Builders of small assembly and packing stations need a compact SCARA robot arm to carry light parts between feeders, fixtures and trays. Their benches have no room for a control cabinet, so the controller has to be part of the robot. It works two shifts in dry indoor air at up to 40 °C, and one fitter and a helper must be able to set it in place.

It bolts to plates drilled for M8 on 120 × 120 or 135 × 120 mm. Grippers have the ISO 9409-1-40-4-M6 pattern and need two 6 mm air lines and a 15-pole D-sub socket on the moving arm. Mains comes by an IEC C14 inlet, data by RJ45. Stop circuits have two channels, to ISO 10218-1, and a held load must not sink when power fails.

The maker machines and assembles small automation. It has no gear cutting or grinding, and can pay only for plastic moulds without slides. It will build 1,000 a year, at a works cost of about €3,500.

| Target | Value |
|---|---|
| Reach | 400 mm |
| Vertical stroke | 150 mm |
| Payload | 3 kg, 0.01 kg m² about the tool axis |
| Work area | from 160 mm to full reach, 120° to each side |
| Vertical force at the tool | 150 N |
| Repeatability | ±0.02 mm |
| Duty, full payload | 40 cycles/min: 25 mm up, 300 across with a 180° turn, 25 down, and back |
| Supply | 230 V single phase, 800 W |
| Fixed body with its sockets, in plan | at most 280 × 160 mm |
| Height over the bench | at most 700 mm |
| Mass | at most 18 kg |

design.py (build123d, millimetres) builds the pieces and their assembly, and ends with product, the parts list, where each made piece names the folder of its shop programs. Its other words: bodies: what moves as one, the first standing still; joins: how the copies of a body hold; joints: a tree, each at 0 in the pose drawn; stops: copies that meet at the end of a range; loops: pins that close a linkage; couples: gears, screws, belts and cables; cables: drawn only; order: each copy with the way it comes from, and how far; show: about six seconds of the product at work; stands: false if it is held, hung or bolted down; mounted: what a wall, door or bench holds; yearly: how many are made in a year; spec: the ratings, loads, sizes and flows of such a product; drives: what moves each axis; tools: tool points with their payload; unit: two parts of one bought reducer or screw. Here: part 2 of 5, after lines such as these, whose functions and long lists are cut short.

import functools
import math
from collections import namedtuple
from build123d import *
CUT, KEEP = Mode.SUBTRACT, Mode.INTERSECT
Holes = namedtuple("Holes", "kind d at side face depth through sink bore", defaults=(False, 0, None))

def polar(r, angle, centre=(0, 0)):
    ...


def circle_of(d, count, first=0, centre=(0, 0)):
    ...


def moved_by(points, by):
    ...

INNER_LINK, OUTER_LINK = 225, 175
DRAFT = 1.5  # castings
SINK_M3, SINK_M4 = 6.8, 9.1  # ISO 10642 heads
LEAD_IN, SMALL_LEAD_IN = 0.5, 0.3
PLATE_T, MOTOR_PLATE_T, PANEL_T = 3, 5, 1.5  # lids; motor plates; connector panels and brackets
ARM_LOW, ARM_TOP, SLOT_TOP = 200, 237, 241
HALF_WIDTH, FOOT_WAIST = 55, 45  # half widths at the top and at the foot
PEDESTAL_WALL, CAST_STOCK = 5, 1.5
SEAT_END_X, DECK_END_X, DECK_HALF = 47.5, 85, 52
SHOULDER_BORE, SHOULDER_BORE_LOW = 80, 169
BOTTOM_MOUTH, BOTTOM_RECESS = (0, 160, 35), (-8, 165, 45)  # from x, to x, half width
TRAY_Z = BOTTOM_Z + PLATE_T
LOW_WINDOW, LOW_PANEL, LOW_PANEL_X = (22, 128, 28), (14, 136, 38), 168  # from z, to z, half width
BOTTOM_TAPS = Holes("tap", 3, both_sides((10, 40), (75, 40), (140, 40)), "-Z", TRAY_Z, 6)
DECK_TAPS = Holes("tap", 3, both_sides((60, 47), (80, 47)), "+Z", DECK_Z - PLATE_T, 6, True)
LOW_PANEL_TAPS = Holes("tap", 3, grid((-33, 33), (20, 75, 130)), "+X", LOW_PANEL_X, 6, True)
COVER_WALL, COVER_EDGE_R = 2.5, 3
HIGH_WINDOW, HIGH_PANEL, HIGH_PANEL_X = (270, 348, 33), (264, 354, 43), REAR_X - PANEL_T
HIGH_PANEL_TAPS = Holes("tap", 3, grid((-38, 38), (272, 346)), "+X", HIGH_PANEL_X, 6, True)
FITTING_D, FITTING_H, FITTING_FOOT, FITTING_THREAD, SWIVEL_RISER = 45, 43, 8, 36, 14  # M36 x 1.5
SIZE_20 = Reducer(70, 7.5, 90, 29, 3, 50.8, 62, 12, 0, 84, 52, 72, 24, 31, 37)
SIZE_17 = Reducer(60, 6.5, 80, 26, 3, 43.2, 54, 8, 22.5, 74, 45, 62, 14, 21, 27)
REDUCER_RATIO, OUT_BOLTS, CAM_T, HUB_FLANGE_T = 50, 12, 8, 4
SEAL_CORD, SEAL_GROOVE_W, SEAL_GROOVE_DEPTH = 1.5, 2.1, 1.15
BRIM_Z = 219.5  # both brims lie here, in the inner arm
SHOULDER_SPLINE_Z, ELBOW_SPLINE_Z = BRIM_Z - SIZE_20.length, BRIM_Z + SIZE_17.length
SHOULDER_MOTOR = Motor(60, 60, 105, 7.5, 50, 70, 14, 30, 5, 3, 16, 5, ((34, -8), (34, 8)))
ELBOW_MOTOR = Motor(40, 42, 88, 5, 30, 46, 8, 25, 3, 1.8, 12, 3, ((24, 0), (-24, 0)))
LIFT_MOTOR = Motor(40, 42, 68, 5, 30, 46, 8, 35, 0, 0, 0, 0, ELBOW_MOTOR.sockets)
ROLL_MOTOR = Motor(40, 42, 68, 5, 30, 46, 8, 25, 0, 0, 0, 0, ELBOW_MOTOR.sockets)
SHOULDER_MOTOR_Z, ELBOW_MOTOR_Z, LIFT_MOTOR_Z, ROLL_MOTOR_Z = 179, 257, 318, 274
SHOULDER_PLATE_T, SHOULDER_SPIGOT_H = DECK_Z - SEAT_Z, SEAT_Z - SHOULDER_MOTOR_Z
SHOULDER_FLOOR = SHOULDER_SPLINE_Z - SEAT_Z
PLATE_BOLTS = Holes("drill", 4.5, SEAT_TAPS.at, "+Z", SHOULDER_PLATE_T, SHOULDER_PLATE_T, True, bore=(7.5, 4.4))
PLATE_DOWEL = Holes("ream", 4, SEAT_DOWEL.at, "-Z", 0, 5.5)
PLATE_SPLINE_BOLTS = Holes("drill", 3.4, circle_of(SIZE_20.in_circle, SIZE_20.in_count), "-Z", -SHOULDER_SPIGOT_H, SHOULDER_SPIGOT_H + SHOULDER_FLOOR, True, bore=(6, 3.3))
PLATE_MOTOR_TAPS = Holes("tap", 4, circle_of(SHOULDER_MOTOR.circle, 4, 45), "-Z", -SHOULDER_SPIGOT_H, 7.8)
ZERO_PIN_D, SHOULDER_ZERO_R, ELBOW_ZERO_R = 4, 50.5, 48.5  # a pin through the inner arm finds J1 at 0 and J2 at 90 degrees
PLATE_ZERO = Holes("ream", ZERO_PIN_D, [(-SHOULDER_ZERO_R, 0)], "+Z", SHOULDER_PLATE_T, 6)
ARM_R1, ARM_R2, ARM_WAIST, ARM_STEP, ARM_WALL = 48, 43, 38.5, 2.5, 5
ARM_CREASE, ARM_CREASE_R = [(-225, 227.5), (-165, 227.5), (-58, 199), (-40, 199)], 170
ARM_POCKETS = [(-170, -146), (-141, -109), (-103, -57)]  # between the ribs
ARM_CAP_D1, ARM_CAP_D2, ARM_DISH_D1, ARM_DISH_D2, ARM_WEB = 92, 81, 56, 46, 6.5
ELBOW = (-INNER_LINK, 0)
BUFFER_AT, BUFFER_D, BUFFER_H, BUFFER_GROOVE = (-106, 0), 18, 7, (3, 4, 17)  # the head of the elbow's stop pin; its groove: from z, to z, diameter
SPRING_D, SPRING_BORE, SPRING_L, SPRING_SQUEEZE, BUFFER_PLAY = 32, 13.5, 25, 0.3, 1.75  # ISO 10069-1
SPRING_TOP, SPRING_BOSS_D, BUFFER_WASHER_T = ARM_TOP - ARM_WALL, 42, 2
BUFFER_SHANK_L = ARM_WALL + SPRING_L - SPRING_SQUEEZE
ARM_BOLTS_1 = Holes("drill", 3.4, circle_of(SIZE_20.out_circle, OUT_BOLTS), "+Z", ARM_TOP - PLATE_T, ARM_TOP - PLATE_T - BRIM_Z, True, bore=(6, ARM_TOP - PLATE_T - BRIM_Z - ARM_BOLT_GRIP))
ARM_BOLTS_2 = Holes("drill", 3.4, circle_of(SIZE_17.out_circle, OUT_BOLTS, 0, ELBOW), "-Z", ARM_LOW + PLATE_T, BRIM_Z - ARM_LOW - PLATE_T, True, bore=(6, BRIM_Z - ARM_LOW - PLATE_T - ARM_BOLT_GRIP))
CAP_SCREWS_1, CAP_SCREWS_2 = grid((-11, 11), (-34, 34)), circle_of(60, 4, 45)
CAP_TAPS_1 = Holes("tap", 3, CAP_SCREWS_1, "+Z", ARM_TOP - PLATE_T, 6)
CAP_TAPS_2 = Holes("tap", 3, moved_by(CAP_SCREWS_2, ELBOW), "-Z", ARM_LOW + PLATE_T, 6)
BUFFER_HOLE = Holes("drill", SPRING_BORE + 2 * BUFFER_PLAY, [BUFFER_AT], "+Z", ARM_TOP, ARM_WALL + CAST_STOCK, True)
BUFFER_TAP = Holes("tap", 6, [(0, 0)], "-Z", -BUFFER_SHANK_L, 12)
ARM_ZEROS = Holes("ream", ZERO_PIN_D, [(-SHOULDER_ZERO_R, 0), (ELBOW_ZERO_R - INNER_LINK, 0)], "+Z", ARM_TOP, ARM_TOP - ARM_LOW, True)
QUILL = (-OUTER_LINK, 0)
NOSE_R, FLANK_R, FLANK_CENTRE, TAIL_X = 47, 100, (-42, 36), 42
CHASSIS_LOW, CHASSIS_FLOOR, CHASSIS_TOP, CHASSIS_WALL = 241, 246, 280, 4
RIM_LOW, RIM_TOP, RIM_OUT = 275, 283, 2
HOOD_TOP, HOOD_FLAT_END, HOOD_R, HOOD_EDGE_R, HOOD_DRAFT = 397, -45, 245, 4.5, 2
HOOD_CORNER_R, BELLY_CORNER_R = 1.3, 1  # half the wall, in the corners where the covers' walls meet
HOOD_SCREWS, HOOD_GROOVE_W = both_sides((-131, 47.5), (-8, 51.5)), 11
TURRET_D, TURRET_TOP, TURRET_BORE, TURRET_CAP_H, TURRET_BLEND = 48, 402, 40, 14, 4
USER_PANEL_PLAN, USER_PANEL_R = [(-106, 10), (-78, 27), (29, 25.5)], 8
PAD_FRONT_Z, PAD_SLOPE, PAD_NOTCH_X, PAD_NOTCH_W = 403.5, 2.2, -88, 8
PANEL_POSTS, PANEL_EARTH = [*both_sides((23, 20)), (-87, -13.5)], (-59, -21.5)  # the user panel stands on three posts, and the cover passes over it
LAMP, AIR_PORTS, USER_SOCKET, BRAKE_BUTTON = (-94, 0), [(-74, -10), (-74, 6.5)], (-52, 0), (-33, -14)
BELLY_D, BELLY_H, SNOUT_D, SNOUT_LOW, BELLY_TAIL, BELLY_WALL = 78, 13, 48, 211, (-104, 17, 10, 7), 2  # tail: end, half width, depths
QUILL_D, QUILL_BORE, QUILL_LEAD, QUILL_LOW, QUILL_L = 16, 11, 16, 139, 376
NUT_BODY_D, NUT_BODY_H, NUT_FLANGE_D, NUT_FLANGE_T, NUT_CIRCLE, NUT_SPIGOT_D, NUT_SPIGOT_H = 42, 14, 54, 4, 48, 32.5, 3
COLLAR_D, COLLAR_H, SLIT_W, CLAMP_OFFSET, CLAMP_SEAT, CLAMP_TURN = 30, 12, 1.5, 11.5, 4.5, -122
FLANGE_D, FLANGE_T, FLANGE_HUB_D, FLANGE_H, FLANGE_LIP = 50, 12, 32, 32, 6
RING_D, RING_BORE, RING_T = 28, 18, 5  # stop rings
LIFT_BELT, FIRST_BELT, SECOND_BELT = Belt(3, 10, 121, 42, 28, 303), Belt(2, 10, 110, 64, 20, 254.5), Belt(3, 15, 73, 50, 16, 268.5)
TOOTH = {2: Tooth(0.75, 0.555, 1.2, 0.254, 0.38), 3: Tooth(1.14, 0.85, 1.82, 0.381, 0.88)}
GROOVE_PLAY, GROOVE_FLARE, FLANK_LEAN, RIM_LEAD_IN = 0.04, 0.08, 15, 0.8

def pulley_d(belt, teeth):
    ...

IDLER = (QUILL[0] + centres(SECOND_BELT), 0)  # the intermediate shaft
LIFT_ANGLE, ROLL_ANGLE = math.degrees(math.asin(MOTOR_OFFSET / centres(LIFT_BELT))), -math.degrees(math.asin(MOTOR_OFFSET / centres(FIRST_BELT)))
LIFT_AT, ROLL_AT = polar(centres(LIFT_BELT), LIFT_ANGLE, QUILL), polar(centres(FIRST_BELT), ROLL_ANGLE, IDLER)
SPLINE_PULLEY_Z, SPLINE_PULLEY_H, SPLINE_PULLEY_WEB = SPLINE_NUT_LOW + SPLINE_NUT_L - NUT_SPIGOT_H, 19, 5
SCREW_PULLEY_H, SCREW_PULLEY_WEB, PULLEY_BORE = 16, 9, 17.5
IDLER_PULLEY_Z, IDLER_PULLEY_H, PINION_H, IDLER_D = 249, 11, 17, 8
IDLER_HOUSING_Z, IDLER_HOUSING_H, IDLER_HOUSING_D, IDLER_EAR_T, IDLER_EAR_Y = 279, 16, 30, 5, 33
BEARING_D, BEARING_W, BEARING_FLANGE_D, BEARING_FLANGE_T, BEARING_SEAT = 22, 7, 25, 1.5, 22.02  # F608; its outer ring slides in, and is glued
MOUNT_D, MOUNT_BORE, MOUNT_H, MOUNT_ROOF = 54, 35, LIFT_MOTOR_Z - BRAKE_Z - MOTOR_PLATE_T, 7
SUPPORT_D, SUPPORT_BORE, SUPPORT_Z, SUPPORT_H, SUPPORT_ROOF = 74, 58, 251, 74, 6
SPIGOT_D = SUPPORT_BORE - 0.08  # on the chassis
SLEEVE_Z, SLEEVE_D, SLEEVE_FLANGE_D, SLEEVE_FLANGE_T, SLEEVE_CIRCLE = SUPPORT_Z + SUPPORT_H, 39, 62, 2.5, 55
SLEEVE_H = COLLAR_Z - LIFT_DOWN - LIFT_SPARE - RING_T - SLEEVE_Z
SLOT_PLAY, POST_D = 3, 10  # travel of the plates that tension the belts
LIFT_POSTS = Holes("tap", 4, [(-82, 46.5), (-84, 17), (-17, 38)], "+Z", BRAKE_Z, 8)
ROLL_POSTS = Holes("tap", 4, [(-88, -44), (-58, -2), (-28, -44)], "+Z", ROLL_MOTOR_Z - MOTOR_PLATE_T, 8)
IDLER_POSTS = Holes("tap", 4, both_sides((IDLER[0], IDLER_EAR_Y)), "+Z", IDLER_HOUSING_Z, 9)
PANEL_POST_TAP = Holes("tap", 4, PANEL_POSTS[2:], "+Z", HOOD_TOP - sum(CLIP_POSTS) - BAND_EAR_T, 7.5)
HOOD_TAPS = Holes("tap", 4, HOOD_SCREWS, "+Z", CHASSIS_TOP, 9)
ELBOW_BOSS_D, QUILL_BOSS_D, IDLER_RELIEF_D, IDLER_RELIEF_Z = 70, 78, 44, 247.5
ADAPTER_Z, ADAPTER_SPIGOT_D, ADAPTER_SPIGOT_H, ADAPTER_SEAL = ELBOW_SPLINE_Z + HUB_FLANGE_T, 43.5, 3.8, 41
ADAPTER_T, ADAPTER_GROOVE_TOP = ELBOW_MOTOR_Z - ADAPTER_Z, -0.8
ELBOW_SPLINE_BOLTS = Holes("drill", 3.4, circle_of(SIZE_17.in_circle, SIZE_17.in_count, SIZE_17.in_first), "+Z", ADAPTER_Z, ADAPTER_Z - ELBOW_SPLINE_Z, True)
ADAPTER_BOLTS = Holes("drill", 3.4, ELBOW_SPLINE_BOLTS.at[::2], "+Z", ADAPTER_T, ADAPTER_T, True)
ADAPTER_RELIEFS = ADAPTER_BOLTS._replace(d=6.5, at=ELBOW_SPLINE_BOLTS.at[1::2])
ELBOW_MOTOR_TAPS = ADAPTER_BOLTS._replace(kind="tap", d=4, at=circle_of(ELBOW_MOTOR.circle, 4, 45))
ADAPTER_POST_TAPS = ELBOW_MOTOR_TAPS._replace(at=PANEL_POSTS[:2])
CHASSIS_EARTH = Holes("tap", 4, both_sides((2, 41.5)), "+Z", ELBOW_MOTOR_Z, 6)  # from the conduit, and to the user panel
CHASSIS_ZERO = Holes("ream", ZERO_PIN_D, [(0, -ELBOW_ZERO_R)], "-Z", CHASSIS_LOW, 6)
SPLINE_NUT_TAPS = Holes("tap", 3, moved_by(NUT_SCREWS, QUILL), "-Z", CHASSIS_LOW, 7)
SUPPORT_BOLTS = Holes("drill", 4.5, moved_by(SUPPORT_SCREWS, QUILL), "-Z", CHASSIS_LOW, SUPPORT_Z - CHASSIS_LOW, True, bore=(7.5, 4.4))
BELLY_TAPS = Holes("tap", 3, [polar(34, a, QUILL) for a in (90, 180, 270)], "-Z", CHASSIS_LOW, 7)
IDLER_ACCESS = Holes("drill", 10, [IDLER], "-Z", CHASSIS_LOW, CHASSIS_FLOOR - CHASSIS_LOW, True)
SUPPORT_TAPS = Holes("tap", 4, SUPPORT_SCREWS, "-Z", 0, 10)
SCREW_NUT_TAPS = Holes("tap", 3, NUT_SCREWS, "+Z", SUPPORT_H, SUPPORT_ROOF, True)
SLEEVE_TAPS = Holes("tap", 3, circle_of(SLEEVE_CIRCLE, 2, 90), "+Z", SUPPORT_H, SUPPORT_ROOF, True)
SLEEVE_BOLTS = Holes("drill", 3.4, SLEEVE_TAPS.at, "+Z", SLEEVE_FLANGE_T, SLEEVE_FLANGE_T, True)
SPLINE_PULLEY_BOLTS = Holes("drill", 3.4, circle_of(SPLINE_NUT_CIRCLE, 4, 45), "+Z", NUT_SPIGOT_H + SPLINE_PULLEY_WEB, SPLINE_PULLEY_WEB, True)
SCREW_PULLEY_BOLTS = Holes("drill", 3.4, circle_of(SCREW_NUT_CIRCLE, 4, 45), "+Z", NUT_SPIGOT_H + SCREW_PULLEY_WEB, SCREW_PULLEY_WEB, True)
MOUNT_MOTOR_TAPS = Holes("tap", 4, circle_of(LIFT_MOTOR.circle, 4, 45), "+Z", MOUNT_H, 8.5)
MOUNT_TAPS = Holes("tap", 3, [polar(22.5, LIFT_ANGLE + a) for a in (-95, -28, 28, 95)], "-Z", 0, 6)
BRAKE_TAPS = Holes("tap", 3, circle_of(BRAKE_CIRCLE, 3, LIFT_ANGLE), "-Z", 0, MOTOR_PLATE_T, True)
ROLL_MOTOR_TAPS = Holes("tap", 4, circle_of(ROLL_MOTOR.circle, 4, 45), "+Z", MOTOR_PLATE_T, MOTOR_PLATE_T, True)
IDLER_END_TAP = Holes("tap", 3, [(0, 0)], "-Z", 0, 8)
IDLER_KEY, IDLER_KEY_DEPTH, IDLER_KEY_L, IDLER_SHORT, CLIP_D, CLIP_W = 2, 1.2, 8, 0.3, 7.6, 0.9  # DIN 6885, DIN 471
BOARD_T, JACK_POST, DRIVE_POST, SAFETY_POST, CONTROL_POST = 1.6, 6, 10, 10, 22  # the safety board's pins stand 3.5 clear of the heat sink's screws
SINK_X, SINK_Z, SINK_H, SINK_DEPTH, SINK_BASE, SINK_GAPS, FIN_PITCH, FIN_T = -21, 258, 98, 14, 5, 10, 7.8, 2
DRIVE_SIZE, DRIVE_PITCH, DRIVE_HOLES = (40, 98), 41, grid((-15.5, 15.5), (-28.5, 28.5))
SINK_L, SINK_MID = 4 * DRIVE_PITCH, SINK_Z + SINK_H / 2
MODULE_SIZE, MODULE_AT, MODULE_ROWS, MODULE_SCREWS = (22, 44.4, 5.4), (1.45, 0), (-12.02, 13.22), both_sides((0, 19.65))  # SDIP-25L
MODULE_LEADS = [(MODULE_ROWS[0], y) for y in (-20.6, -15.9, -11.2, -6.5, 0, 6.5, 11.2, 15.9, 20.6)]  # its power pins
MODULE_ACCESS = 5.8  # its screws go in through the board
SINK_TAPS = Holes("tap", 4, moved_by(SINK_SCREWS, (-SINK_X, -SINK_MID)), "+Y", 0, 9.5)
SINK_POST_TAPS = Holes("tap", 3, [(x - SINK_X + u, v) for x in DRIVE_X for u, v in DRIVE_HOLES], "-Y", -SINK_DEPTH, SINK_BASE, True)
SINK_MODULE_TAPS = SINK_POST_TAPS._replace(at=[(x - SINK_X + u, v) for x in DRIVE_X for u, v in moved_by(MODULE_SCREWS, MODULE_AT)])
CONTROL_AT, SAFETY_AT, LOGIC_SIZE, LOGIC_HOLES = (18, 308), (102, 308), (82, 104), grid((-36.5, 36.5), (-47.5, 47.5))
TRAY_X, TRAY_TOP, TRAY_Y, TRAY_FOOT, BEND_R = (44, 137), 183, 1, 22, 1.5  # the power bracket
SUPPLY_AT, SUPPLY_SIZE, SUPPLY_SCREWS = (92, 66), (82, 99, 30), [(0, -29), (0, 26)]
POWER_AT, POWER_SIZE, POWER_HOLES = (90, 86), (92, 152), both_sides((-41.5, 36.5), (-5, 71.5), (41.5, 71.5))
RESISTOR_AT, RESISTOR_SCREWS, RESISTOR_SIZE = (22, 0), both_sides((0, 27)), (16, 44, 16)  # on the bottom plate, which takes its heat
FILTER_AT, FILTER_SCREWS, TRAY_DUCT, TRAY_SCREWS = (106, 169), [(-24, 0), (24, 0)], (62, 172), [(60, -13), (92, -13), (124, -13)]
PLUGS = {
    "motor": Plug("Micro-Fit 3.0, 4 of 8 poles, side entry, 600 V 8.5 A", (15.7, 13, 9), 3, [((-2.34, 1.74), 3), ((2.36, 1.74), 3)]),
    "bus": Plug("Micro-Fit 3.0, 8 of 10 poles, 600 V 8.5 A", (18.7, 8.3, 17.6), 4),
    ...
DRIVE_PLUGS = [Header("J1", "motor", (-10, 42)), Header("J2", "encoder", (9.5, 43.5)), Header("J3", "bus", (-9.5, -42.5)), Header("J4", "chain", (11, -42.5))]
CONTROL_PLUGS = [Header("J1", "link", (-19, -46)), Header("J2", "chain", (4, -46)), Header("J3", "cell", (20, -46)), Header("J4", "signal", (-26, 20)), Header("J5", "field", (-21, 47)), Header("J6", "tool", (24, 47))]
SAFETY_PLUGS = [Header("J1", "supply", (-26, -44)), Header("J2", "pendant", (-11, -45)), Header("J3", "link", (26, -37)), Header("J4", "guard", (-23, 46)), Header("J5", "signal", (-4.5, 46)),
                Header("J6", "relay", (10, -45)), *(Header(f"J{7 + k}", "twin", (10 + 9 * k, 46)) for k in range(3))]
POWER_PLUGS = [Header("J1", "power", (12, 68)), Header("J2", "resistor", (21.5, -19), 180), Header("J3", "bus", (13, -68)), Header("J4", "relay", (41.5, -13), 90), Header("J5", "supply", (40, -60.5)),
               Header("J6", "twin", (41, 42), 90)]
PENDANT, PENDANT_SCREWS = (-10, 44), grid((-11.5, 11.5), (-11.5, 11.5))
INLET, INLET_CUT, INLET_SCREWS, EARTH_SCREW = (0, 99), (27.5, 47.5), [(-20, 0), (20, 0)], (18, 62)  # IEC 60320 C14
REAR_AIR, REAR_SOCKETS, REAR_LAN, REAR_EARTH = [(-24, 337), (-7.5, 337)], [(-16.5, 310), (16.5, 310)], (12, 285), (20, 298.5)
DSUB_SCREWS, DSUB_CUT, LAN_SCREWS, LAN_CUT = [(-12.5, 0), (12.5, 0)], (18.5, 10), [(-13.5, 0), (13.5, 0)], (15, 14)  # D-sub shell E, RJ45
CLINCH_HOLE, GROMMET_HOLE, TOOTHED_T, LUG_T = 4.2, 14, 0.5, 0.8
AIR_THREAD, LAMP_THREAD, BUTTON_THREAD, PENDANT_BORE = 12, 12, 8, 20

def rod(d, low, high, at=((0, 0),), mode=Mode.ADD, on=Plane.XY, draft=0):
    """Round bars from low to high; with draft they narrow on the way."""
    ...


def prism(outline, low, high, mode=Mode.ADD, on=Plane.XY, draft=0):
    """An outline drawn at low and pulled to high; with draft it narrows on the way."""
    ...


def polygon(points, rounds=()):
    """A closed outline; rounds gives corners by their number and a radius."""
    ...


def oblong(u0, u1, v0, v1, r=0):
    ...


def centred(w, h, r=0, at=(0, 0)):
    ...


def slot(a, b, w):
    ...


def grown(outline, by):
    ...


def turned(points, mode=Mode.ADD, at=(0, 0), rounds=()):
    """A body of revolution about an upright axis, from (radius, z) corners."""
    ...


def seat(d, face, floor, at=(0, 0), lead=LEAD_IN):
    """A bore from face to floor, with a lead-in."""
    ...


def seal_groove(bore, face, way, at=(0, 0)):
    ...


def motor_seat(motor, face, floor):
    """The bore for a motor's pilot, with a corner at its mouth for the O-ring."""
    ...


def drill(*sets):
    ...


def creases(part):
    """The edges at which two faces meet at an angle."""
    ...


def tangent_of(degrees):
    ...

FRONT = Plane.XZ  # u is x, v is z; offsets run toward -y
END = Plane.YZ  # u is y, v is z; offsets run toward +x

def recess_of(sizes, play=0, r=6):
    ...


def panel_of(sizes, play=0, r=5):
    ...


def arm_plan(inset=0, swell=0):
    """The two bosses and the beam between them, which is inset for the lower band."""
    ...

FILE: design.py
@functools.cache
def arm_casting():
    """Cast top up, open below between its ribs, with stock in both reducer seats."""
    with BuildPart() as band:
        prism(polygon([*ARM_CREASE, (ARM_CREASE[-1][0], 190), (ARM_CREASE[0][0], 190)], {1: ARM_CREASE_R}), -60, 60, on=FRONT)
        prism(arm_plan(ARM_STEP, 0.5), ARM_TOP, 189, CUT, draft=DRAFT)
    with BuildPart() as arm:
        prism(arm_plan(), ARM_TOP, ARM_LOW, draft=DRAFT)
        add(band.part, mode=CUT)
        for x0, x1 in ARM_POCKETS:
            h0, h1 = (ARM_R1 - (ARM_R1 - ARM_WAIST) * -x / INNER_LINK - ARM_STEP - ARM_WALL for x in (x0, x1))
            prism(polygon([(x0, -h0), (x1, -h1), (x1, h1), (x0, h0)], {k: 6 for k in range(4)}), ARM_LOW, ARM_TOP - ARM_WALL, CUT, draft=DRAFT)
        rod(SPRING_BOSS_D, SPRING_TOP, ARM_LOW, [BUFFER_AT], draft=DRAFT)
        rod(SPRING_D - 2 * CAST_STOCK, ARM_LOW, SPRING_TOP - CAST_STOCK, [BUFFER_AT], CUT, draft=DRAFT)
        rod(SIZE_20.ring_d - 2 * CAST_STOCK, ARM_LOW, BRIM_Z - CAST_STOCK, mode=CUT, draft=3)
        rod(SIZE_17.ring_d - 2 * CAST_STOCK, ARM_TOP, BRIM_Z + CAST_STOCK, [ELBOW], CUT, draft=3)
        rod(ARM_DISH_D1, ARM_TOP, BRIM_Z + ARM_WEB, mode=CUT, draft=5)
        rod(ARM_DISH_D2, ARM_LOW, BRIM_Z - ARM_WEB, [ELBOW], CUT, draft=5)
    return arm.part


def make_inner_arm():
    with BuildPart() as arm:
        add(arm_casting())
        seat(SIZE_20.ring_d, ARM_LOW, BRIM_Z)
        seat(SIZE_17.ring_d, ARM_TOP, BRIM_Z, ELBOW)
        seal_groove(SIZE_20.out_seal, BRIM_Z, 1)
        seal_groove(SIZE_17.out_seal, BRIM_Z, -1, ELBOW)
        rod(ARM_CAP_D1, ARM_TOP, ARM_TOP - PLATE_T, mode=CUT)
        rod(ARM_CAP_D2, ARM_LOW, ARM_LOW + PLATE_T, [ELBOW], CUT)
        seat(SPRING_D, ARM_LOW, SPRING_TOP, BUFFER_AT)
        drill(ARM_BOLTS_1, ARM_BOLTS_2, CAP_TAPS_1, CAP_TAPS_2, BUFFER_HOLE, ARM_ZEROS)
    return arm.part


# ---- Forearm

def forearm_plan(inset=0):
    """Round nose, straight flanks, and three arcs round the elbow."""
    cx, cy = FLANK_CENTRE
    reach = TAIL_X - cx
    tail_r = (FLANK_R ** 2 - reach ** 2 - cy ** 2) / (2 * (FLANK_R - reach))
    tail = (TAIL_X - tail_r, 0)
    start = math.degrees(math.atan2(cy, cx - QUILL[0]) - math.acos((NOSE_R - FLANK_R) / math.dist(QUILL, FLANK_CENTRE)))
    end = math.degrees(math.atan2(-cy, tail[0] - cx))
    a, (b, c, d) = polar(NOSE_R - inset, start, QUILL), (polar(FLANK_R - inset, t, FLANK_CENTRE) for t in (start, (start + end) / 2, end))
    far = lambda p: (p[0], -p[1])
    with BuildSketch() as s:
        with BuildLine():
            Line(a, b)
            ThreePointArc(b, c, d)
            ThreePointArc(d, (TAIL_X - inset, 0), far(d))
            ThreePointArc(far(d), far(c), far(b))
            Line(far(b), far(a))
            ThreePointArc(far(a), (QUILL[0] - NOSE_R + inset, 0), a)
        make_face()
    return s.sketch


@functools.cache
def chassis_casting():
    """A tray with the bosses of elbow and quill, and posts for the motor plates."""
    with BuildPart() as chassis:
        prism(forearm_plan(), CHASSIS_TOP, CHASSIS_LOW - 1, draft=DRAFT)
        prism(forearm_plan(CHASSIS_WALL), CHASSIS_TOP, CHASSIS_FLOOR, CUT, draft=DRAFT)
        fillet(chassis.faces().filter_by(Plane.XY).sort_by(Axis.Z)[1].edges(), 3)
        rod(ELBOW_BOSS_D, CHASSIS_FLOOR, ADAPTER_Z + 1, draft=3)
        prism(forearm_plan(CHASSIS_WALL / 2) & oblong(-240, QUILL[0] + 20, -70, 70), CHASSIS_FLOOR, SUPPORT_Z, draft=DRAFT)
        rod(QUILL_BOSS_D + 5, CHASSIS_FLOOR, SUPPORT_Z, [QUILL], draft=3)
        rod(SUPPORT_BORE + 3, SUPPORT_Z, SUPPORT_Z + NUT_SPIGOT_H + 1, [QUILL], draft=3)
        rod(QUILL_BOSS_D - 2, SUPPORT_Z, SUPPORT_Z + 1, [QUILL], draft=3)
        for x, y in CHASSIS_EARTH.at:
            prism(slot((x, y), (0, math.copysign(ELBOW_ZERO_R, y)), POST_D), CHASSIS_FLOOR, CHASSIS_EARTH.face + 1, draft=DRAFT)
        for posts in (LIFT_POSTS, ROLL_POSTS, IDLER_POSTS, PANEL_POST_TAP):
            rod(POST_D + 2 * (posts.face - CHASSIS_FLOOR) * tangent_of(DRAFT), CHASSIS_FLOOR, posts.face + 1, posts.at, draft=DRAFT)
        for x, y in HOOD_SCREWS:
            prism(slot((x, y), (x, y - math.copysign(0.5, y)), POST_D), CHASSIS_FLOOR - 1, CHASSIS_TOP, draft=DRAFT)
        rod(NUT_BODY_D - 2 * CAST_STOCK, CHASSIS_LOW - 1, SUPPORT_Z + 5, [QUILL], CUT, draft=3)
        rod(ADAPTER_SPIGOT_D - 2 * CAST_STOCK, CHASSIS_LOW - 1, ADAPTER_Z + 2, mode=CUT, draft=3)
    return chassis.part


def make_forearm_chassis():
    with BuildPart() as chassis:
        add(chassis_casting())
        prism(oblong(-230, 50, -70, 70), CHASSIS_LOW, CHASSIS_LOW - 5, CUT)
        rod(ELBOW_BOSS_D + 0.5, ADAPTER_Z, CHASSIS_TOP, mode=CUT)
        rod(POST_D + 2, CHASSIS_EARTH.face, CHASSIS_EARTH.face + 2, CHASSIS_EARTH.at, CUT)
        for posts in (LIFT_POSTS, ROLL_POSTS, IDLER_POSTS, PANEL_POST_TAP):
            rod(POST_D + 0.4, posts.face, posts.face + 2, posts.at, CUT)
        r, top = SPIGOT_D / 2, SUPPORT_Z + NUT_SPIGOT_H  # the spigot for the nut support
        turned([(0, top), (r - LEAD_IN, top), (r, top - LEAD_IN), (r, SUPPORT_Z), (QUILL_BOSS_D / 2, SUPPORT_Z), (QUILL_BOSS_D / 2, top + 2), (0, top + 2)], CUT, QUILL)
        rod(IDLER_RELIEF_D, IDLER_RELIEF_Z, top, [IDLER], CUT)
        seat(NUT_BODY_D, CHASSIS_LOW, top, QUILL)
        seat(SIZE_17.spline_d, CHASSIS_LOW, ELBOW_SPLINE_Z)
        seat(ADAPTER_SPIGOT_D, ADAPTER_Z, ELBOW_SPLINE_Z)
        seal_groove(SIZE_17.in_seal, ELBOW_SPLINE_Z, 1)
        drill(LIFT_POSTS, ROLL_POSTS, IDLER_POSTS, PANEL_POST_TAP, HOOD_TAPS, ELBOW_SPLINE_BOLTS, CHASSIS_EARTH, CHASSIS_ZERO, SPLINE_NUT_TAPS, SUPPORT_BOLTS, BELLY_TAPS, IDLER_ACCESS)
    return chassis.part


def user_panel_plan(by=0):
    half = USER_PANEL_PLAN
    return grown(polygon([*half, *((x, -y) for x, y in half[::-1])], {k: USER_PANEL_R for k in range(6)}), by)


@functools.cache
def hood_body(wall):
    """The forearm cover above its rim: the outside, or the room within a wall."""
    with BuildSketch() as side_view:
        with Locations((HOOD_FLAT_END, HOOD_TOP - HOOD_R)):
            Circle(HOOD_R - wall)
        add(oblong(-240, HOOD_FLAT_END, RIM_LOW, HOOD_TOP + 5), mode=KEEP)
        add(oblong(HOOD_FLAT_END, 60, RIM_LOW, HOOD_TOP - wall))
    with BuildPart() as body:
        prism(forearm_plan(wall), CHASSIS_TOP, HOOD_TOP + 5, draft=HOOD_DRAFT)
        prism(side_view.sketch, -80, 80, KEEP, on=FRONT)
        fillet([e for e in body.edges() if e.bounding_box().min.Z > RIM_TOP and abs(e.position_at(0).Y - e.position_at(1).Y) * (abs(e.center().X - HOOD_FLAT_END) < 0.01) < 1], HOOD_EDGE_R - wall)
        for x, y in HOOD_SCREWS:  # the channels that let a driver down to the screws
            out = Vector(-0.15 if x < -50 else 0.35, math.copysign(1, y)).normalized() * 25
            prism(slot((x, y), (x + out.X, y + out.Y), HOOD_GROOVE_W + 2 * wall), RIM_LOW, HOOD_TOP + 5, CUT, draft=-1)
        if wall:
            fillet([e for e in creases(body.part) if e.center().Z > RIM_TOP], HOOD_CORNER_R)
        low = 322
        rod(TURRET_D - 2 * wall + 2 * (TURRET_TOP - low) * tangent_of(0.8), low, TURRET_TOP - wall, [QUILL], draft=0.8)
        fillet([e for e in body.edges().filter_by(GeomType.BSPLINE) if math.dist(tuple(e @ 0.5)[:2], QUILL) < TURRET_D / 2 + 2], TURRET_BLEND + wall)
        prism(user_panel_plan(COVER_WALL + 0.8 - wall), HOOD_TOP - 16, HOOD_TOP - wall if wall else PAD_FRONT_Z + 1, draft=1)
        if not wall:  # the pad's foot
            fillet([e for e in creases(body.part) if HOOD_TOP - 16 < e.center().Z < HOOD_TOP + 1 and e in body.edges(Select.LAST)], HOOD_CORNER_R)
    return body.part


def make_forearm_cover():
    with BuildPart() as cover:
        add(hood_body(0))
        front = USER_PANEL_PLAN[0][0]
        prism(polygon([(front - 10, PAD_FRONT_Z), (50, PAD_FRONT_Z - (60 - front) * tangent_of(PAD_SLOPE)), (50, 420), (front - 10, 420)]), -40, 40, CUT, on=FRONT)
        prism(polygon([(PAD_NOTCH_X - PAD_NOTCH_W / 2, PAD_FRONT_Z), (PAD_NOTCH_X, HOOD_TOP - 1), (PAD_NOTCH_X + PAD_NOTCH_W / 2, PAD_FRONT_Z)], {1: 1.5}), -40, 40, CUT, on=FRONT)
        prism(forearm_plan(-RIM_OUT), RIM_LOW, RIM_TOP, draft=1)
        prism(forearm_plan(-0.3), RIM_LOW, CHASSIS_TOP, CUT, draft=1)
        add(hood_body(COVER_WALL), mode=CUT)
        prism(user_panel_plan(0.4), HOOD_TOP - COVER_WALL, PAD_FRONT_Z + 2, CUT, draft=-1)
        rod(4.5, CHASSIS_TOP, RIM_TOP, HOOD_SCREWS, CUT)
        rod(TURRET_BORE, TURRET_TOP - COVER_WALL, TURRET_TOP, [QUILL], CUT)
    return cover.part


@functools.cache
def belly_body(wall):
    """The cover under the spline nut: a dish with a snout, and a tail under the intermediate shaft."""
    end, half, deep, shallow = BELLY_TAIL
    r, snout, low = BELLY_D / 2 - wall, SNOUT_D / 2 - wall, CHASSIS_LOW - BELLY_H + wall
    with BuildPart() as tail:
        prism(polygon([(QUILL[0], -half - 3 + wall), (end - wall, wall - half), (end - wall, half - wall), (QUILL[0], half + 3 - wall)], {1: 10 - wall, 2: 10 - wall}), CHASSIS_LOW, low, draft=2)
        prism(polygon([(QUILL[0] - 1, CHASSIS_LOW + 1), (QUILL[0] - 1, CHASSIS_LOW - deep - 2 + wall), (end + 1, CHASSIS_LOW - shallow + wall), (end + 1, CHASSIS_LOW + 1)]), -40, 40, KEEP, on=FRONT)
        if wall:
            fillet(tail.faces().sort_by(Axis.Z)[0].edges(), BELLY_CORNER_R)
    with BuildPart() as body:
        turned([(0, CHASSIS_LOW), (r, CHASSIS_LOW), (r - 0.5, low), (snout + 0.4, low), (snout, SNOUT_LOW + wall), (0, SNOUT_LOW + wall)], at=QUILL, rounds={2: 4 - wall, 3: BELLY_CORNER_R + wall, 4: 2.5 - wall})
        add(tail.part)
        for x, y in BELLY_TAPS.at:
            prism(slot((x, y), (QUILL[0] + 1.5 * (x - QUILL[0]), 1.5 * y), 7.5 + 2 * wall), CHASSIS_LOW - (0 if wall else BELLY_WALL), SNOUT_LOW + 8, CUT, draft=-1)
        if wall:
            fillet([e for e in creases(body.part) if e.center().Z < CHASSIS_LOW - 1 and math.dist(tuple(e @ 0.5)[:2], QUILL) > SNOUT_D / 2 and e.center().X < QUILL[0] + 10], BELLY_CORNER_R)
    return body.part


def make_belly_cover():
    with BuildPart() as cover:
        add(belly_body(0))
        add(belly_body(BELLY_WALL), mode=CUT)
        rod(FLANGE_HUB_D + 2, SNOUT_LOW, SNOUT_LOW + BELLY_WALL, [QUILL], CUT)
        rod(3.4, CHASSIS_LOW, CHASSIS_LOW - BELLY_WALL, BELLY_TAPS.at, CUT)
    return cover.part


# ---- Plates, panels and brackets

def sheet(outline, thickness, openings=(), holes=()):
    with BuildPart() as plate:
        prism(outline, 0, thickness)
        for opening in openings:
            prism(opening, 0, thickness, CUT)
        drill(*holes)
    return plate.part


def disc(d, at=(0, 0)):
    with BuildSketch() as s:
        with Locations(at):
            Circle(d / 2)
    return s.sketch


def sunk(at, side="+Z", thickness=PLATE_T):
    """Countersunk holes for M3 in a plate."""
    return Holes("drill", 3.4, at, side, thickness * (side == "+Z"), thickness, True, SINK_M3)


def hull_of(circles):
    """Round lobes, as (place, diameter), tied together by their tangents."""
    with BuildSketch() as s:
        for place, d in circles:
            with Locations(place):
                Circle(d / 2)
        for (a, da), (b, db) in zip(circles, circles[1:] + circles[:1]):
            way = math.degrees(math.atan2(b[1] - a[1], b[0] - a[0]))
            lean = math.degrees(math.acos((da - db) / 2 / math.dist(a, b)))
            add(polygon([polar(da / 2, way + lean, a), polar(db / 2, way + lean, b), polar(db / 2, way - lean, b), polar(da / 2, way - lean, a)]))
    return s.sketch


def tension_slots(posts, centre, angle):
    return [slot(polar(-SLOT_PLAY / 2, angle, p), polar(SLOT_PLAY / 2, angle, p), 4.5) for p in moved_by(posts.at, (-centre[0], -centre[1]))]


def motor_plate_outline(posts, centre, d):
    """A disc under the motor with an ear to each post."""
    with BuildSketch() as s:
        for place in moved_by(posts.at, (-centre[0], -centre[1])):
            add(hull_of([((0, 0), d), (place, 14)]))
    return s.sketch


DECK_SCREWS = sunk(DECK_TAPS.at)
BOTTOM_SCREWS, RESISTOR_TAPS = sunk(BOTTOM_TAPS.at + TRAY_SCREWS, "-Z"), Holes("tap", 3, moved_by(RESISTOR_SCREWS, RESISTOR_AT), "+Z", PLATE_T, PLATE_T, True)
MOUNT_SCREWS = sunk(MOUNT_TAPS.at, "-Z", MOTOR_PLATE_T)
LOW_PANEL_NUTS = moved_by(PENDANT_SCREWS, PENDANT) + moved_by(INLET_SCREWS, INLET)
HIGH_PANEL_SCREWS = [p for at in REAR_SOCKETS for p in moved_by(DSUB_SCREWS, at)] + moved_by(LAN_SCREWS, REAR_LAN)
USER_SOCKET_SCREWS = moved_by([(v, u) for u, v in DSUB_SCREWS], USER_SOCKET)


def make_deck_plate():
    return sheet(polygon([(SEAT_END_X, 0.2 - DECK_HALF), (DECK_END_X - 0.2, 0.2 - DECK_HALF), (DECK_END_X - 0.2, DECK_HALF - 0.2), (SEAT_END_X, DECK_HALF - 0.2)], {1: 5, 2: 5}), PLATE_T, holes=[DECK_SCREWS])


def make_bottom_plate():
    return sheet(recess_of(BOTTOM_RECESS, 0.3), PLATE_T, holes=[BOTTOM_SCREWS, RESISTOR_TAPS])


def make_shoulder_cap():
    return sheet(disc(ARM_CAP_D1 - 0.5), PLATE_T, holes=[sunk(CAP_SCREWS_1)])


def make_elbow_cap():
    return sheet(disc(ARM_CAP_D2 - 0.5), PLATE_T, holes=[sunk(CAP_SCREWS_2)])


def make_lift_plate():
    return sheet(motor_plate_outline(LIFT_POSTS, LIFT_AT, MOUNT_D), MOTOR_PLATE_T, [disc(12), *tension_slots(LIFT_POSTS, LIFT_AT, LIFT_ANGLE)], [MOUNT_SCREWS, BRAKE_TAPS])


def make_roll_plate():
    return sheet(motor_plate_outline(ROLL_POSTS, ROLL_AT, MOUNT_D), MOTOR_PLATE_T, [disc(ROLL_MOTOR.pilot + 0.2), *tension_slots(ROLL_POSTS, ROLL_AT, ROLL_ANGLE)], [ROLL_MOTOR_TAPS])

def make_lower_panel():
    vents = [slot((y, 24), (y, 52), 3) for y in (11, 17, 23)]
    return sheet(panel_of(LOW_PANEL, 0.3), PANEL_T, [disc(PENDANT_BORE + 0.4, PENDANT), centred(*INLET_CUT, 1, INLET), *vents, *(disc(3.4, p) for p in LOW_PANEL_TAPS.at),
                                                     *(disc(CLINCH_HOLE, p) for p in LOW_PANEL_NUTS), disc(4.5, EARTH_SCREW)])


def make_upper_panel():
    vents = [slot((y, 275), (y, 297), 3) for y in (-28, -22, -16, -10)] + [slot((y, 322), (y, 343), 3) for y in (10, 16, 22, 28)]
    sockets = [centred(*DSUB_CUT, 2, p) for p in REAR_SOCKETS] + [centred(*LAN_CUT, 1, REAR_LAN)] + [disc(AIR_THREAD + 0.4, p) for p in REAR_AIR]
    return sheet(panel_of(HIGH_PANEL, 0.3), PANEL_T, [*vents, *sockets, *(disc(3.4, p) for p in HIGH_PANEL_TAPS.at + HIGH_PANEL_SCREWS), disc(4.5, REAR_EARTH)])


def make_user_panel():
    sockets = [disc(FITTING_THREAD + 0.5), disc(LAMP_THREAD + 0.4, LAMP), disc(BUTTON_THREAD + 0.4, BRAKE_BUTTON), centred(*DSUB_CUT[::-1], 2, USER_SOCKET), *(disc(AIR_THREAD + 0.4, p) for p in AIR_PORTS)]
    return sheet(user_panel_plan(), PANEL_T, [*sockets, *(disc(3.4, p) for p in USER_SOCKET_SCREWS), *(disc(4.5, p) for p in [*PANEL_POSTS, PANEL_EARTH])])


def angle_bracket(x0, x1, height, foot):
    """An upright whose near face is y = 0, on a foot that points to -y."""
    with BuildPart() as bracket:
        prism(polygon([(-foot, 0), (PANEL_T, 0), (PANEL_T, height), (0, height), (0, PANEL_T), (-foot, PANEL_T)], {1: BEND_R + PANEL_T, 4: BEND_R}), x0, x1, on=END)
    return bracket.part


ON_TRAY = (0, -TRAY_Z)  # from table heights to the bracket's own
TRAY_NUTS = Holes("drill", CLINCH_HOLE, moved_by(moved_by(FILTER_SCREWS, FILTER_AT), ON_TRAY), "-Y", 0, PANEL_T, True)
TRAY_HOLES = Holes("drill", 3.4, moved_by(moved_by(SUPPLY_SCREWS, SUPPLY_AT), ON_TRAY), "-Y", 0, PANEL_T, True)
TRAY_POSTS = Holes("drill", CLINCH_HOLE, moved_by(moved_by(POWER_HOLES, POWER_AT), ON_TRAY), "-Y", 0, PANEL_T, True)  # for clinch standoffs
TRAY_DUCT_HOLE = Holes("drill", GROMMET_HOLE, moved_by([TRAY_DUCT], ON_TRAY), "-Y", 0, PANEL_T, True)
TRAY_FOOT_NUTS = Holes("drill", CLINCH_HOLE, moved_by(TRAY_SCREWS, (0, -TRAY_Y)), "+Z", PANEL_T, PANEL_T, True)


def make_power_bracket():
    with BuildPart() as bracket:
        add(angle_bracket(*TRAY_X, TRAY_TOP - TRAY_Z, TRAY_FOOT))
        drill(TRAY_NUTS, TRAY_HOLES, TRAY_POSTS, TRAY_DUCT_HOLE, TRAY_FOOT_NUTS)
    return bracket.part


def sink_section():
    """The heat sink's extrusion, as (y, z) corners: fins toward y = 0, between two rails for the screws."""
    points, floor, half = [(-SINK_DEPTH, SINK_H / 2), (-SINK_DEPTH, -SINK_H / 2), (0, -SINK_H / 2)], SINK_BASE - SINK_DEPTH, (FIN_PITCH - FIN_T) / 2
    for k in range(SINK_GAPS):
        z = (k - (SINK_GAPS - 1) / 2) * FIN_PITCH
        points += [(0, z - half), (floor + 0.6, z - half), (floor, z - half + 0.6), (floor, z + half - 0.6), (floor + 0.6, z + half), (0, z + half)]
    return points + [(0, SINK_H / 2)]


def make_heat_sink():
    with BuildPart() as sink:
        prism(polygon(sink_section()), 0, SINK_L, on=END)
        drill(SINK_TAPS, SINK_POST_TAPS, SINK_MODULE_TAPS)
    return sink.part


def bare_board(size, holes, headers, *openings):
    """With the holes for its screws, the larger ones for its plugs, and further openings."""
    pins = [disc(d, place) for header in headers for at, d in PLUGS[header.kind].holes for place in moved_by([at], header.at)]
    return sheet(centred(*size), BOARD_T, [*(disc(3.2, p) for p in holes), *pins, *openings])


def make_drive_board():
    return bare_board(DRIVE_SIZE, DRIVE_HOLES, DRIVE_PLUGS, *(disc(1.5, p) for p in MODULE_LEADS), *(disc(MODULE_ACCESS, p) for p in moved_by(MODULE_SCREWS, MODULE_AT)))


def make_controller_board():
    return bare_board(LOGIC_SIZE, LOGIC_HOLES, CONTROL_PLUGS)


def make_safety_board():
    return bare_board(LOGIC_SIZE, LOGIC_HOLES, SAFETY_PLUGS)


def make_power_board():
    return bare_board(POWER_SIZE, POWER_HOLES, POWER_PLUGS)


# ---- Shoulder and elbow

def shoulder_plate_plan():
    with BuildSketch() as s:
        Circle(HALF_WIDTH)
        add(oblong(-HALF_WIDTH, 0, -HALF_WIDTH, HALF_WIDTH), mode=KEEP)
        add(oblong(0, SEAT_END_X - 0.3, -HALF_WIDTH, HALF_WIDTH))
    return s.sketch


def make_shoulder_plate():
    r = (SHOULDER_BORE - 0.03) / 2
    with BuildPart() as plate:
        prism(shoulder_plate_plan(), 0, SHOULDER_PLATE_T)
        turned([(0, 0), (r, 0), (r, LEAD_IN - SHOULDER_SPIGOT_H), (r - LEAD_IN, -SHOULDER_SPIGOT_H), (0, -SHOULDER_SPIGOT_H)])
        seat(SIZE_20.spline_d, SHOULDER_PLATE_T, SHOULDER_FLOOR)
        motor_seat(SHOULDER_MOTOR, -SHOULDER_SPIGOT_H, SHOULDER_FLOOR)
        seal_groove(SIZE_20.in_seal, SHOULDER_FLOOR, -1)
        drill(PLATE_BOLTS, PLATE_DOWEL, PLATE_ZERO, PLATE_SPLINE_BOLTS, PLATE_MOTOR_TAPS)
    return plate.part


ADAPTER_SPIGOT_R = (ADAPTER_SPIGOT_D - 0.03) / 2
ADAPTER_PROFILE = [(ELBOW_MOTOR.pilot / 2, -ADAPTER_SPIGOT_H), (ADAPTER_SPIGOT_R - SMALL_LEAD_IN, -ADAPTER_SPIGOT_H), (ADAPTER_SPIGOT_R, SMALL_LEAD_IN - ADAPTER_SPIGOT_H), (ADAPTER_SPIGOT_R, 0),
                   (ELBOW_BOSS_D / 2, 0), (ELBOW_BOSS_D / 2, ADAPTER_T), (ELBOW_MOTOR.pilot / 2, ADAPTER_T)]


def make_elbow_motor_flange():
    with BuildPart() as flange:
        turned(ADAPTER_PROFILE)
        motor_seat(ELBOW_MOTOR, ADAPTER_T, 0)
        prism(disc(ADAPTER_SPIGOT_D) - disc(ADAPTER_SPIGOT_D - 2 * SEAL_GROOVE_DEPTH), ADAPTER_GROOVE_TOP, ADAPTER_GROOVE_TOP - SEAL_GROOVE_W, CUT)
        drill(ADAPTER_BOLTS, ADAPTER_RELIEFS, ELBOW_MOTOR_TAPS, ADAPTER_POST_TAPS)
    return flange.part


SHOULDER_HUB_L = SHOULDER_MOTOR_Z + SHOULDER_MOTOR.shaft_l - SHOULDER_SPLINE_Z
ELBOW_HUB_L = ELBOW_SPLINE_Z - ELBOW_MOTOR_Z + ELBOW_MOTOR.shaft_l
HUBS = {"shoulder": (SIZE_20, SHOULDER_MOTOR, SHOULDER_HUB_L), "elbow": (SIZE_17, ELBOW_MOTOR, ELBOW_HUB_L)}


def hub_holes(size, motor, length):
    return (Holes("tap", 3, circle_of(size.hub_circle, 4, 45), "-Z", -HUB_FLANGE_T, HUB_FLANGE_T, True),
            Holes("tap", 3, [(0, length - 3)], "+Y", size.hub_d / 2, (size.hub_d - motor.shaft_d) / 2 + 0.5, True))


def keyway_reach(motor):
    return motor.shaft_d / 2 + motor.key_w - motor.key_depth + 0.2  # DIN 6885


def hub_profile(size, motor, length):
    r, bore, flange = (size.hub_d - 0.02) / 2, motor.shaft_d / 2, size.hub_flange / 2
    return [(bore + LEAD_IN, -HUB_FLANGE_T), (flange - 0.3, -HUB_FLANGE_T), (flange, 0.3 - HUB_FLANGE_T), (flange, 0), (r, 0), (r, length - LEAD_IN), (r - LEAD_IN, length), (bore, length), (bore, LEAD_IN - HUB_FLANGE_T)]


def wave_hub(size, motor, length):
    """Keyed to the motor's shaft; z = 0 is the face that carries the wave generator."""
    with BuildPart() as hub:
        turned(hub_profile(size, motor, length))
        prism(oblong(0, keyway_reach(motor), -motor.key_w / 2, motor.key_w / 2), -HUB_FLANGE_T, length, CUT)
        drill(*hub_holes(size, motor, length))
    return hub.part


def make_shoulder_hub():
    return wave_hub(*HUBS["shoulder"])


def make_elbow_hub():
    return wave_hub(*HUBS["elbow"])


BUFFER_PIN_PROFILE = [(0, -BUFFER_SHANK_L), (SPRING_BORE / 2 - 1, -BUFFER_SHANK_L), (SPRING_BORE / 2, 1 - BUFFER_SHANK_L), (SPRING_BORE / 2, 0), (BUFFER_D / 2, 0),
                      (BUFFER_D / 2, BUFFER_H - LEAD_IN), (BUFFER_D / 2 - LEAD_IN, BUFFER_H), (0, BUFFER_H)]


def make_buffer_pin():
    """z = 0 is the arm's top."""
    low, high, floor_d = BUFFER_GROOVE
    with BuildPart() as pin:
        turned(BUFFER_PIN_PROFILE)
        prism(disc(BUFFER_D + 1) - disc(floor_d), low, high, CUT)
        drill(BUFFER_TAP)
    return pin.part


# ---- Quill drive

def tooth_outline(belt, play=0, flare=0):
    """A belt's tooth as (along, depth): foot, flank, tip, flank, foot; the middle three lie on its round."""
    tooth = TOOTH[belt.pitch]
    half, centre = tooth.foot / 2 + play + flare, (0, tooth.height - tooth.tip_r)
    return [(-half, 0), *(polar(tooth.tip_r + play, a, centre) for a in (180 - FLANK_LEAN, 90, FLANK_LEAN)), (half, 0)]


def toothed_section(belt, teeth):
    """A pulley's section; a tooth stands on +x."""
    r, groove = pulley_d(belt, teeth) / 2, tooth_outline(belt, GROOVE_PLAY, GROOVE_FLARE)
    on_rim = lambda k, along, depth: polar(r - depth, (k + 0.5) * 360 / teeth + math.degrees(along / (r - depth)))
    with BuildSketch() as s:
        with BuildLine():
            for k in range(teeth):
                a, b, c, d, e = (on_rim(k, *p) for p in groove)
                Line(a, b)
                ThreePointArc(b, c, d)
                Line(d, e)
                ThreePointArc(e, on_rim(k + 0.5, 0, 0), on_rim(k + 1, *groove[0]))
        make_face()
    return s.sketch


def from_pulley_bar(belt, teeth, profile):
    """Toothed bar, turned to a profile."""
    heights = [z for _, z in profile]
    prism(toothed_section(belt, teeth), min(heights), max(heights))
    turned(profile, KEEP)


def rim(belt, teeth, height):
    """The corners of a profile that leave the teeth standing, and chamfer their ends."""
    r, over = pulley_d(belt, teeth) / 2, 0.2
    return [(r - RIM_LEAD_IN, 0), (r + over, RIM_LEAD_IN + over), (r + over, height - RIM_LEAD_IN - over), (r - RIM_LEAD_IN, height)]


def nut_pulley_profile(belt, height, web, pocket_d):
    """From the face that sits on the nut: spigot recess, web, and a pocket for the screws' heads."""
    spigot, bore, floor = NUT_SPIGOT_D / 2, PULLEY_BORE / 2, NUT_SPIGOT_H + web
    return [(spigot + 0.3, 0), *rim(belt, belt.large, height), (pocket_d / 2, height), (pocket_d / 2, floor), (bore, floor), (bore, NUT_SPIGOT_H), (spigot, NUT_SPIGOT_H), (spigot, 0.3)]


SPLINE_PULLEY_PROFILE = nut_pulley_profile(SECOND_BELT, SPLINE_PULLEY_H, SPLINE_PULLEY_WEB, 38)
SCREW_PULLEY_PROFILE = nut_pulley_profile(LIFT_BELT, SCREW_PULLEY_H, SCREW_PULLEY_WEB, NUT_SPIGOT_D)
IDLER_PULLEY_PROFILE = [(IDLER_D / 2, 0), *rim(FIRST_BELT, FIRST_BELT.large, IDLER_PULLEY_H), (IDLER_D / 2 + 0.3, IDLER_PULLEY_H), (IDLER_D / 2, IDLER_PULLEY_H - 0.3)]
PINION_PROFILE = [(IDLER_D / 2, 0), *rim(SECOND_BELT, SECOND_BELT.small, PINION_H), (IDLER_D / 2 + 0.3, PINION_H), (IDLER_D / 2, PINION_H - 0.3)]
IDLER_KEYWAY = IDLER_D / 2 + IDLER_KEY - IDLER_KEY_DEPTH + 0.2


def make_spline_pulley():
    with BuildPart() as pulley:
        from_pulley_bar(SECOND_BELT, SECOND_BELT.large, SPLINE_PULLEY_PROFILE)
        drill(SPLINE_PULLEY_BOLTS)
    return pulley.part


def make_screw_pulley():
    with BuildPart() as pulley:
        from_pulley_bar(LIFT_BELT, LIFT_BELT.large, SCREW_PULLEY_PROFILE)
        drill(SCREW_PULLEY_BOLTS)
    return pulley.part


def make_intermediate_pulley():
    with BuildPart() as pulley:
        from_pulley_bar(FIRST_BELT, FIRST_BELT.large, IDLER_PULLEY_PROFILE)
        prism(oblong(0, IDLER_KEYWAY, -IDLER_KEY / 2, IDLER_KEY / 2), 0, IDLER_PULLEY_H, CUT)
    return pulley.part


def make_intermediate_pinion():
    with BuildPart() as pinion:
        from_pulley_bar(SECOND_BELT, SECOND_BELT.small, PINION_PROFILE)
    return pinion.part


IDLER_SHAFT_Z = IDLER_PULLEY_Z + IDLER_SHORT  # the shaft stops short, so that its end screw clamps the pulley
PINION_LOW, IDLER_COLLAR_TOP = IDLER_PULLEY_H - IDLER_SHORT, IDLER_HOUSING_Z - IDLER_SHAFT_Z
CLIP_Z = IDLER_COLLAR_TOP + IDLER_HOUSING_H
IDLER_SHAFT_L, IDLER_SEAT_D, PINION_SEAT_D, IDLER_COLLAR_D = CLIP_Z + 2, IDLER_D - 0.02, IDLER_D + 0.03, 11.5
IDLER_KEY_ENDS = (PINION_LOW / 2 - (IDLER_KEY_L - IDLER_KEY) / 2, PINION_LOW / 2 + (IDLER_KEY_L - IDLER_KEY) / 2)
# From below: the pulley's seat, the pinion's press seat, the collar, and the seat of both bearings
IDLER_SHAFT_PROFILE = [(0, 0), (IDLER_SEAT_D / 2 - 0.4, 0), (IDLER_SEAT_D / 2, 0.4), (IDLER_SEAT_D / 2, PINION_LOW), (PINION_SEAT_D / 2, PINION_LOW + 1), (PINION_SEAT_D / 2, IDLER_COLLAR_TOP - 1),
                       (IDLER_COLLAR_D / 2, IDLER_COLLAR_TOP - 1), (IDLER_COLLAR_D / 2, IDLER_COLLAR_TOP), (IDLER_D / 2, IDLER_COLLAR_TOP), (IDLER_D / 2, IDLER_SHAFT_L - SMALL_LEAD_IN),
                       (IDLER_D / 2 - SMALL_LEAD_IN, IDLER_SHAFT_L), (0, IDLER_SHAFT_L)]


def make_intermediate_shaft():
    with BuildPart() as shaft:
        turned(IDLER_SHAFT_PROFILE)
        prism(disc(IDLER_D + 1) - disc(CLIP_D), CLIP_Z, CLIP_Z + CLIP_W, CUT)
        prism(slot((0, IDLER_KEY_ENDS[0]), (0, IDLER_KEY_ENDS[1]), IDLER_KEY), IDLER_D / 2 - IDLER_KEY_DEPTH, IDLER_D / 2, CUT, on=END)
        drill(IDLER_END_TAP)
    return shaft.part


def idler_housing_plan():
    with BuildSketch() as s:
        for side in (-1, 1):
            add(hull_of([((0, 0), IDLER_HOUSING_D), ((0, side * IDLER_EAR_Y), 14)]))
    return s.sketch


def make_intermediate_housing():
    with BuildPart() as housing:
        prism(idler_housing_plan(), 0, IDLER_EAR_T)
        rod(IDLER_HOUSING_D, IDLER_EAR_T, IDLER_HOUSING_H)
        for face, floor in ((0, BEARING_FLANGE_T), (IDLER_HOUSING_H, IDLER_HOUSING_H - BEARING_FLANGE_T)):  # one bore right through; the bearings stop on their flanges
            rod(BEARING_FLANGE_D + 0.5, face, floor, mode=CUT)
            seat(BEARING_SEAT, floor, IDLER_HOUSING_H / 2, lead=SMALL_LEAD_IN)
        for opening in tension_slots(IDLER_POSTS, IDLER, 0):
            prism(opening, 0, IDLER_EAR_T, CUT)
    return housing.part


SUPPORT_PROFILE = [(SUPPORT_BORE / 2 + LEAD_IN, 0), (SUPPORT_D / 2, 0), (SUPPORT_D / 2, SUPPORT_H - 5), (SUPPORT_D / 2 - 5, SUPPORT_H), (NUT_BODY_D / 2, SUPPORT_H), (NUT_BODY_D / 2, SUPPORT_H - SUPPORT_ROOF + LEAD_IN),
                   (NUT_BODY_D / 2 + LEAD_IN, SUPPORT_H - SUPPORT_ROOF), (SUPPORT_BORE / 2, SUPPORT_H - SUPPORT_ROOF), (SUPPORT_BORE / 2, LEAD_IN)]
SUPPORT_GAP = [(-24, -7), (24, -7), (24, 30), (27.5, 42), (27.5, 64), (-24, 64)]  # y and z of the way for both belts
SUPPORT_GAP_ROUNDS = {2: 10, 3: 10, 4: 6.5, 5: 6.5}


def make_nut_support():
    with BuildPart() as support:
        turned(SUPPORT_PROFILE)
        prism(polygon(SUPPORT_GAP, SUPPORT_GAP_ROUNDS), 0, SUPPORT_D, CUT, on=END)
        drill(SUPPORT_TAPS, SCREW_NUT_TAPS, SLEEVE_TAPS)
    return support.part


SLEEVE_BELL_D, SLEEVE_BELL_H, SLEEVE_BORE = 47, 11, 34.5
SLEEVE_PROFILE = [(NUT_BODY_D / 2 + 0.4, 0), (SLEEVE_FLANGE_D / 2, 0), (SLEEVE_FLANGE_D / 2, SLEEVE_FLANGE_T), (SLEEVE_BELL_D / 2, SLEEVE_FLANGE_T), (SLEEVE_BELL_D / 2, SLEEVE_BELL_H - 2), (SLEEVE_D / 2, SLEEVE_BELL_H + 2),
                  (SLEEVE_D / 2, SLEEVE_H - LEAD_IN), (SLEEVE_D / 2 - LEAD_IN, SLEEVE_H), (RING_BORE / 2, SLEEVE_H), (RING_BORE / 2, SLEEVE_H - 4), (SLEEVE_BORE / 2, SLEEVE_H - 4), (SLEEVE_BORE / 2, SLEEVE_BELL_H + 1),
                  (NUT_BODY_D / 2 + 0.1, SLEEVE_BELL_H - 2.5), (NUT_BODY_D / 2 + 0.1, 0.3)]


def make_stop_sleeve():
    with BuildPart() as sleeve:
        turned(SLEEVE_PROFILE)
        drill(SLEEVE_BOLTS)
    return sleeve.part


MOUNT_PROFILE = [(MOUNT_BORE / 2, 0), (MOUNT_D / 2, 0), (MOUNT_D / 2, MOUNT_H), (LIFT_MOTOR.pilot / 2 + LEAD_IN, MOUNT_H), (LIFT_MOTOR.pilot / 2, MOUNT_H - LEAD_IN), (LIFT_MOTOR.pilot / 2, MOUNT_H - MOUNT_ROOF), (MOUNT_BORE / 2, MOUNT_H - MOUNT_ROOF)]
MOUNT_GAP = 33


def make_lift_motor_mount():
    with BuildPart() as mount:
        turned(MOUNT_PROFILE)
        prism(Rot(0, 0, LIFT_ANGLE) * oblong(-MOUNT_D, 0, -MOUNT_GAP / 2, MOUNT_GAP / 2), 0, MOUNT_H - MOUNT_ROOF, CUT)  # for the belt
        drill(MOUNT_MOTOR_TAPS, MOUNT_TAPS)
    return mount.part


TURRET_CAP_BORE, TURRET_BARB, TURRET_SKIRT_R = 37, 0.35, TURRET_BORE / 2 - 0.1
TURRET_TAB_T, TURRET_TAB_L, TURRET_TAB_GAP = 0.8, 6, 24  # two crossed gaps leave four spring tabs of the skirt; their barbs slope both ways
TURRET_TAB_R, TURRET_BARB_R = TURRET_SKIRT_R - TURRET_TAB_T, TURRET_BORE / 2 + TURRET_BARB
TURRET_CAP_PROFILE = [(TURRET_TAB_R, -TURRET_TAB_L), (TURRET_BORE / 2 - 0.4, -TURRET_TAB_L), (TURRET_BARB_R, -3.4), (TURRET_BARB_R, TURRET_SKIRT_R - TURRET_BARB_R - COVER_WALL), (TURRET_SKIRT_R, -COVER_WALL), (TURRET_SKIRT_R, 0),
                      (TURRET_D / 2, 0), (TURRET_D / 2, TURRET_CAP_H - 0.8), (TURRET_D / 2 - 0.8, TURRET_CAP_H), (TURRET_CAP_BORE / 2, TURRET_CAP_H), (TURRET_CAP_BORE / 2, TURRET_TAB_R - TURRET_CAP_BORE / 2), (TURRET_TAB_R, 0)]


def turret_tab_gaps():
    return [Rot(0, 0, turn) * centred(TURRET_D + TURRET_TAB_GAP, TURRET_TAB_GAP) for turn in (0, 90)]


def make_turret_cap():
    with BuildPart() as cap:
        turned(TURRET_CAP_PROFILE)
        for gap in turret_tab_gaps():
            prism(gap, 0, -TURRET_TAB_L, CUT)
    return cap.part


def slit_clamp(screw, d, low, high):
    """A slit on +x, and the counterbored hole and thread of the screw that closes it."""
    prism(oblong(0, d, -SLIT_W / 2, SLIT_W / 2), low, high, CUT)
    rod(4.5, 0, -CLAMP_SEAT, screw.at, CUT, on=FRONT)
    rod(7.5, -CLAMP_SEAT, -d, screw.at, CUT, on=FRONT)
    drill(screw)


COLLAR_PROFILE = [(QUILL_D / 2 + LEAD_IN, 0), (COLLAR_D / 2 - 0.8, 0), (COLLAR_D / 2, 0.8), (COLLAR_D / 2, COLLAR_H - 0.8), (COLLAR_D / 2 - 0.8, COLLAR_H), (QUILL_D / 2, COLLAR_H), (QUILL_D / 2, LEAD_IN)]
FLANGE_NECK_D, FLANGE_NECK_H = 29, 2
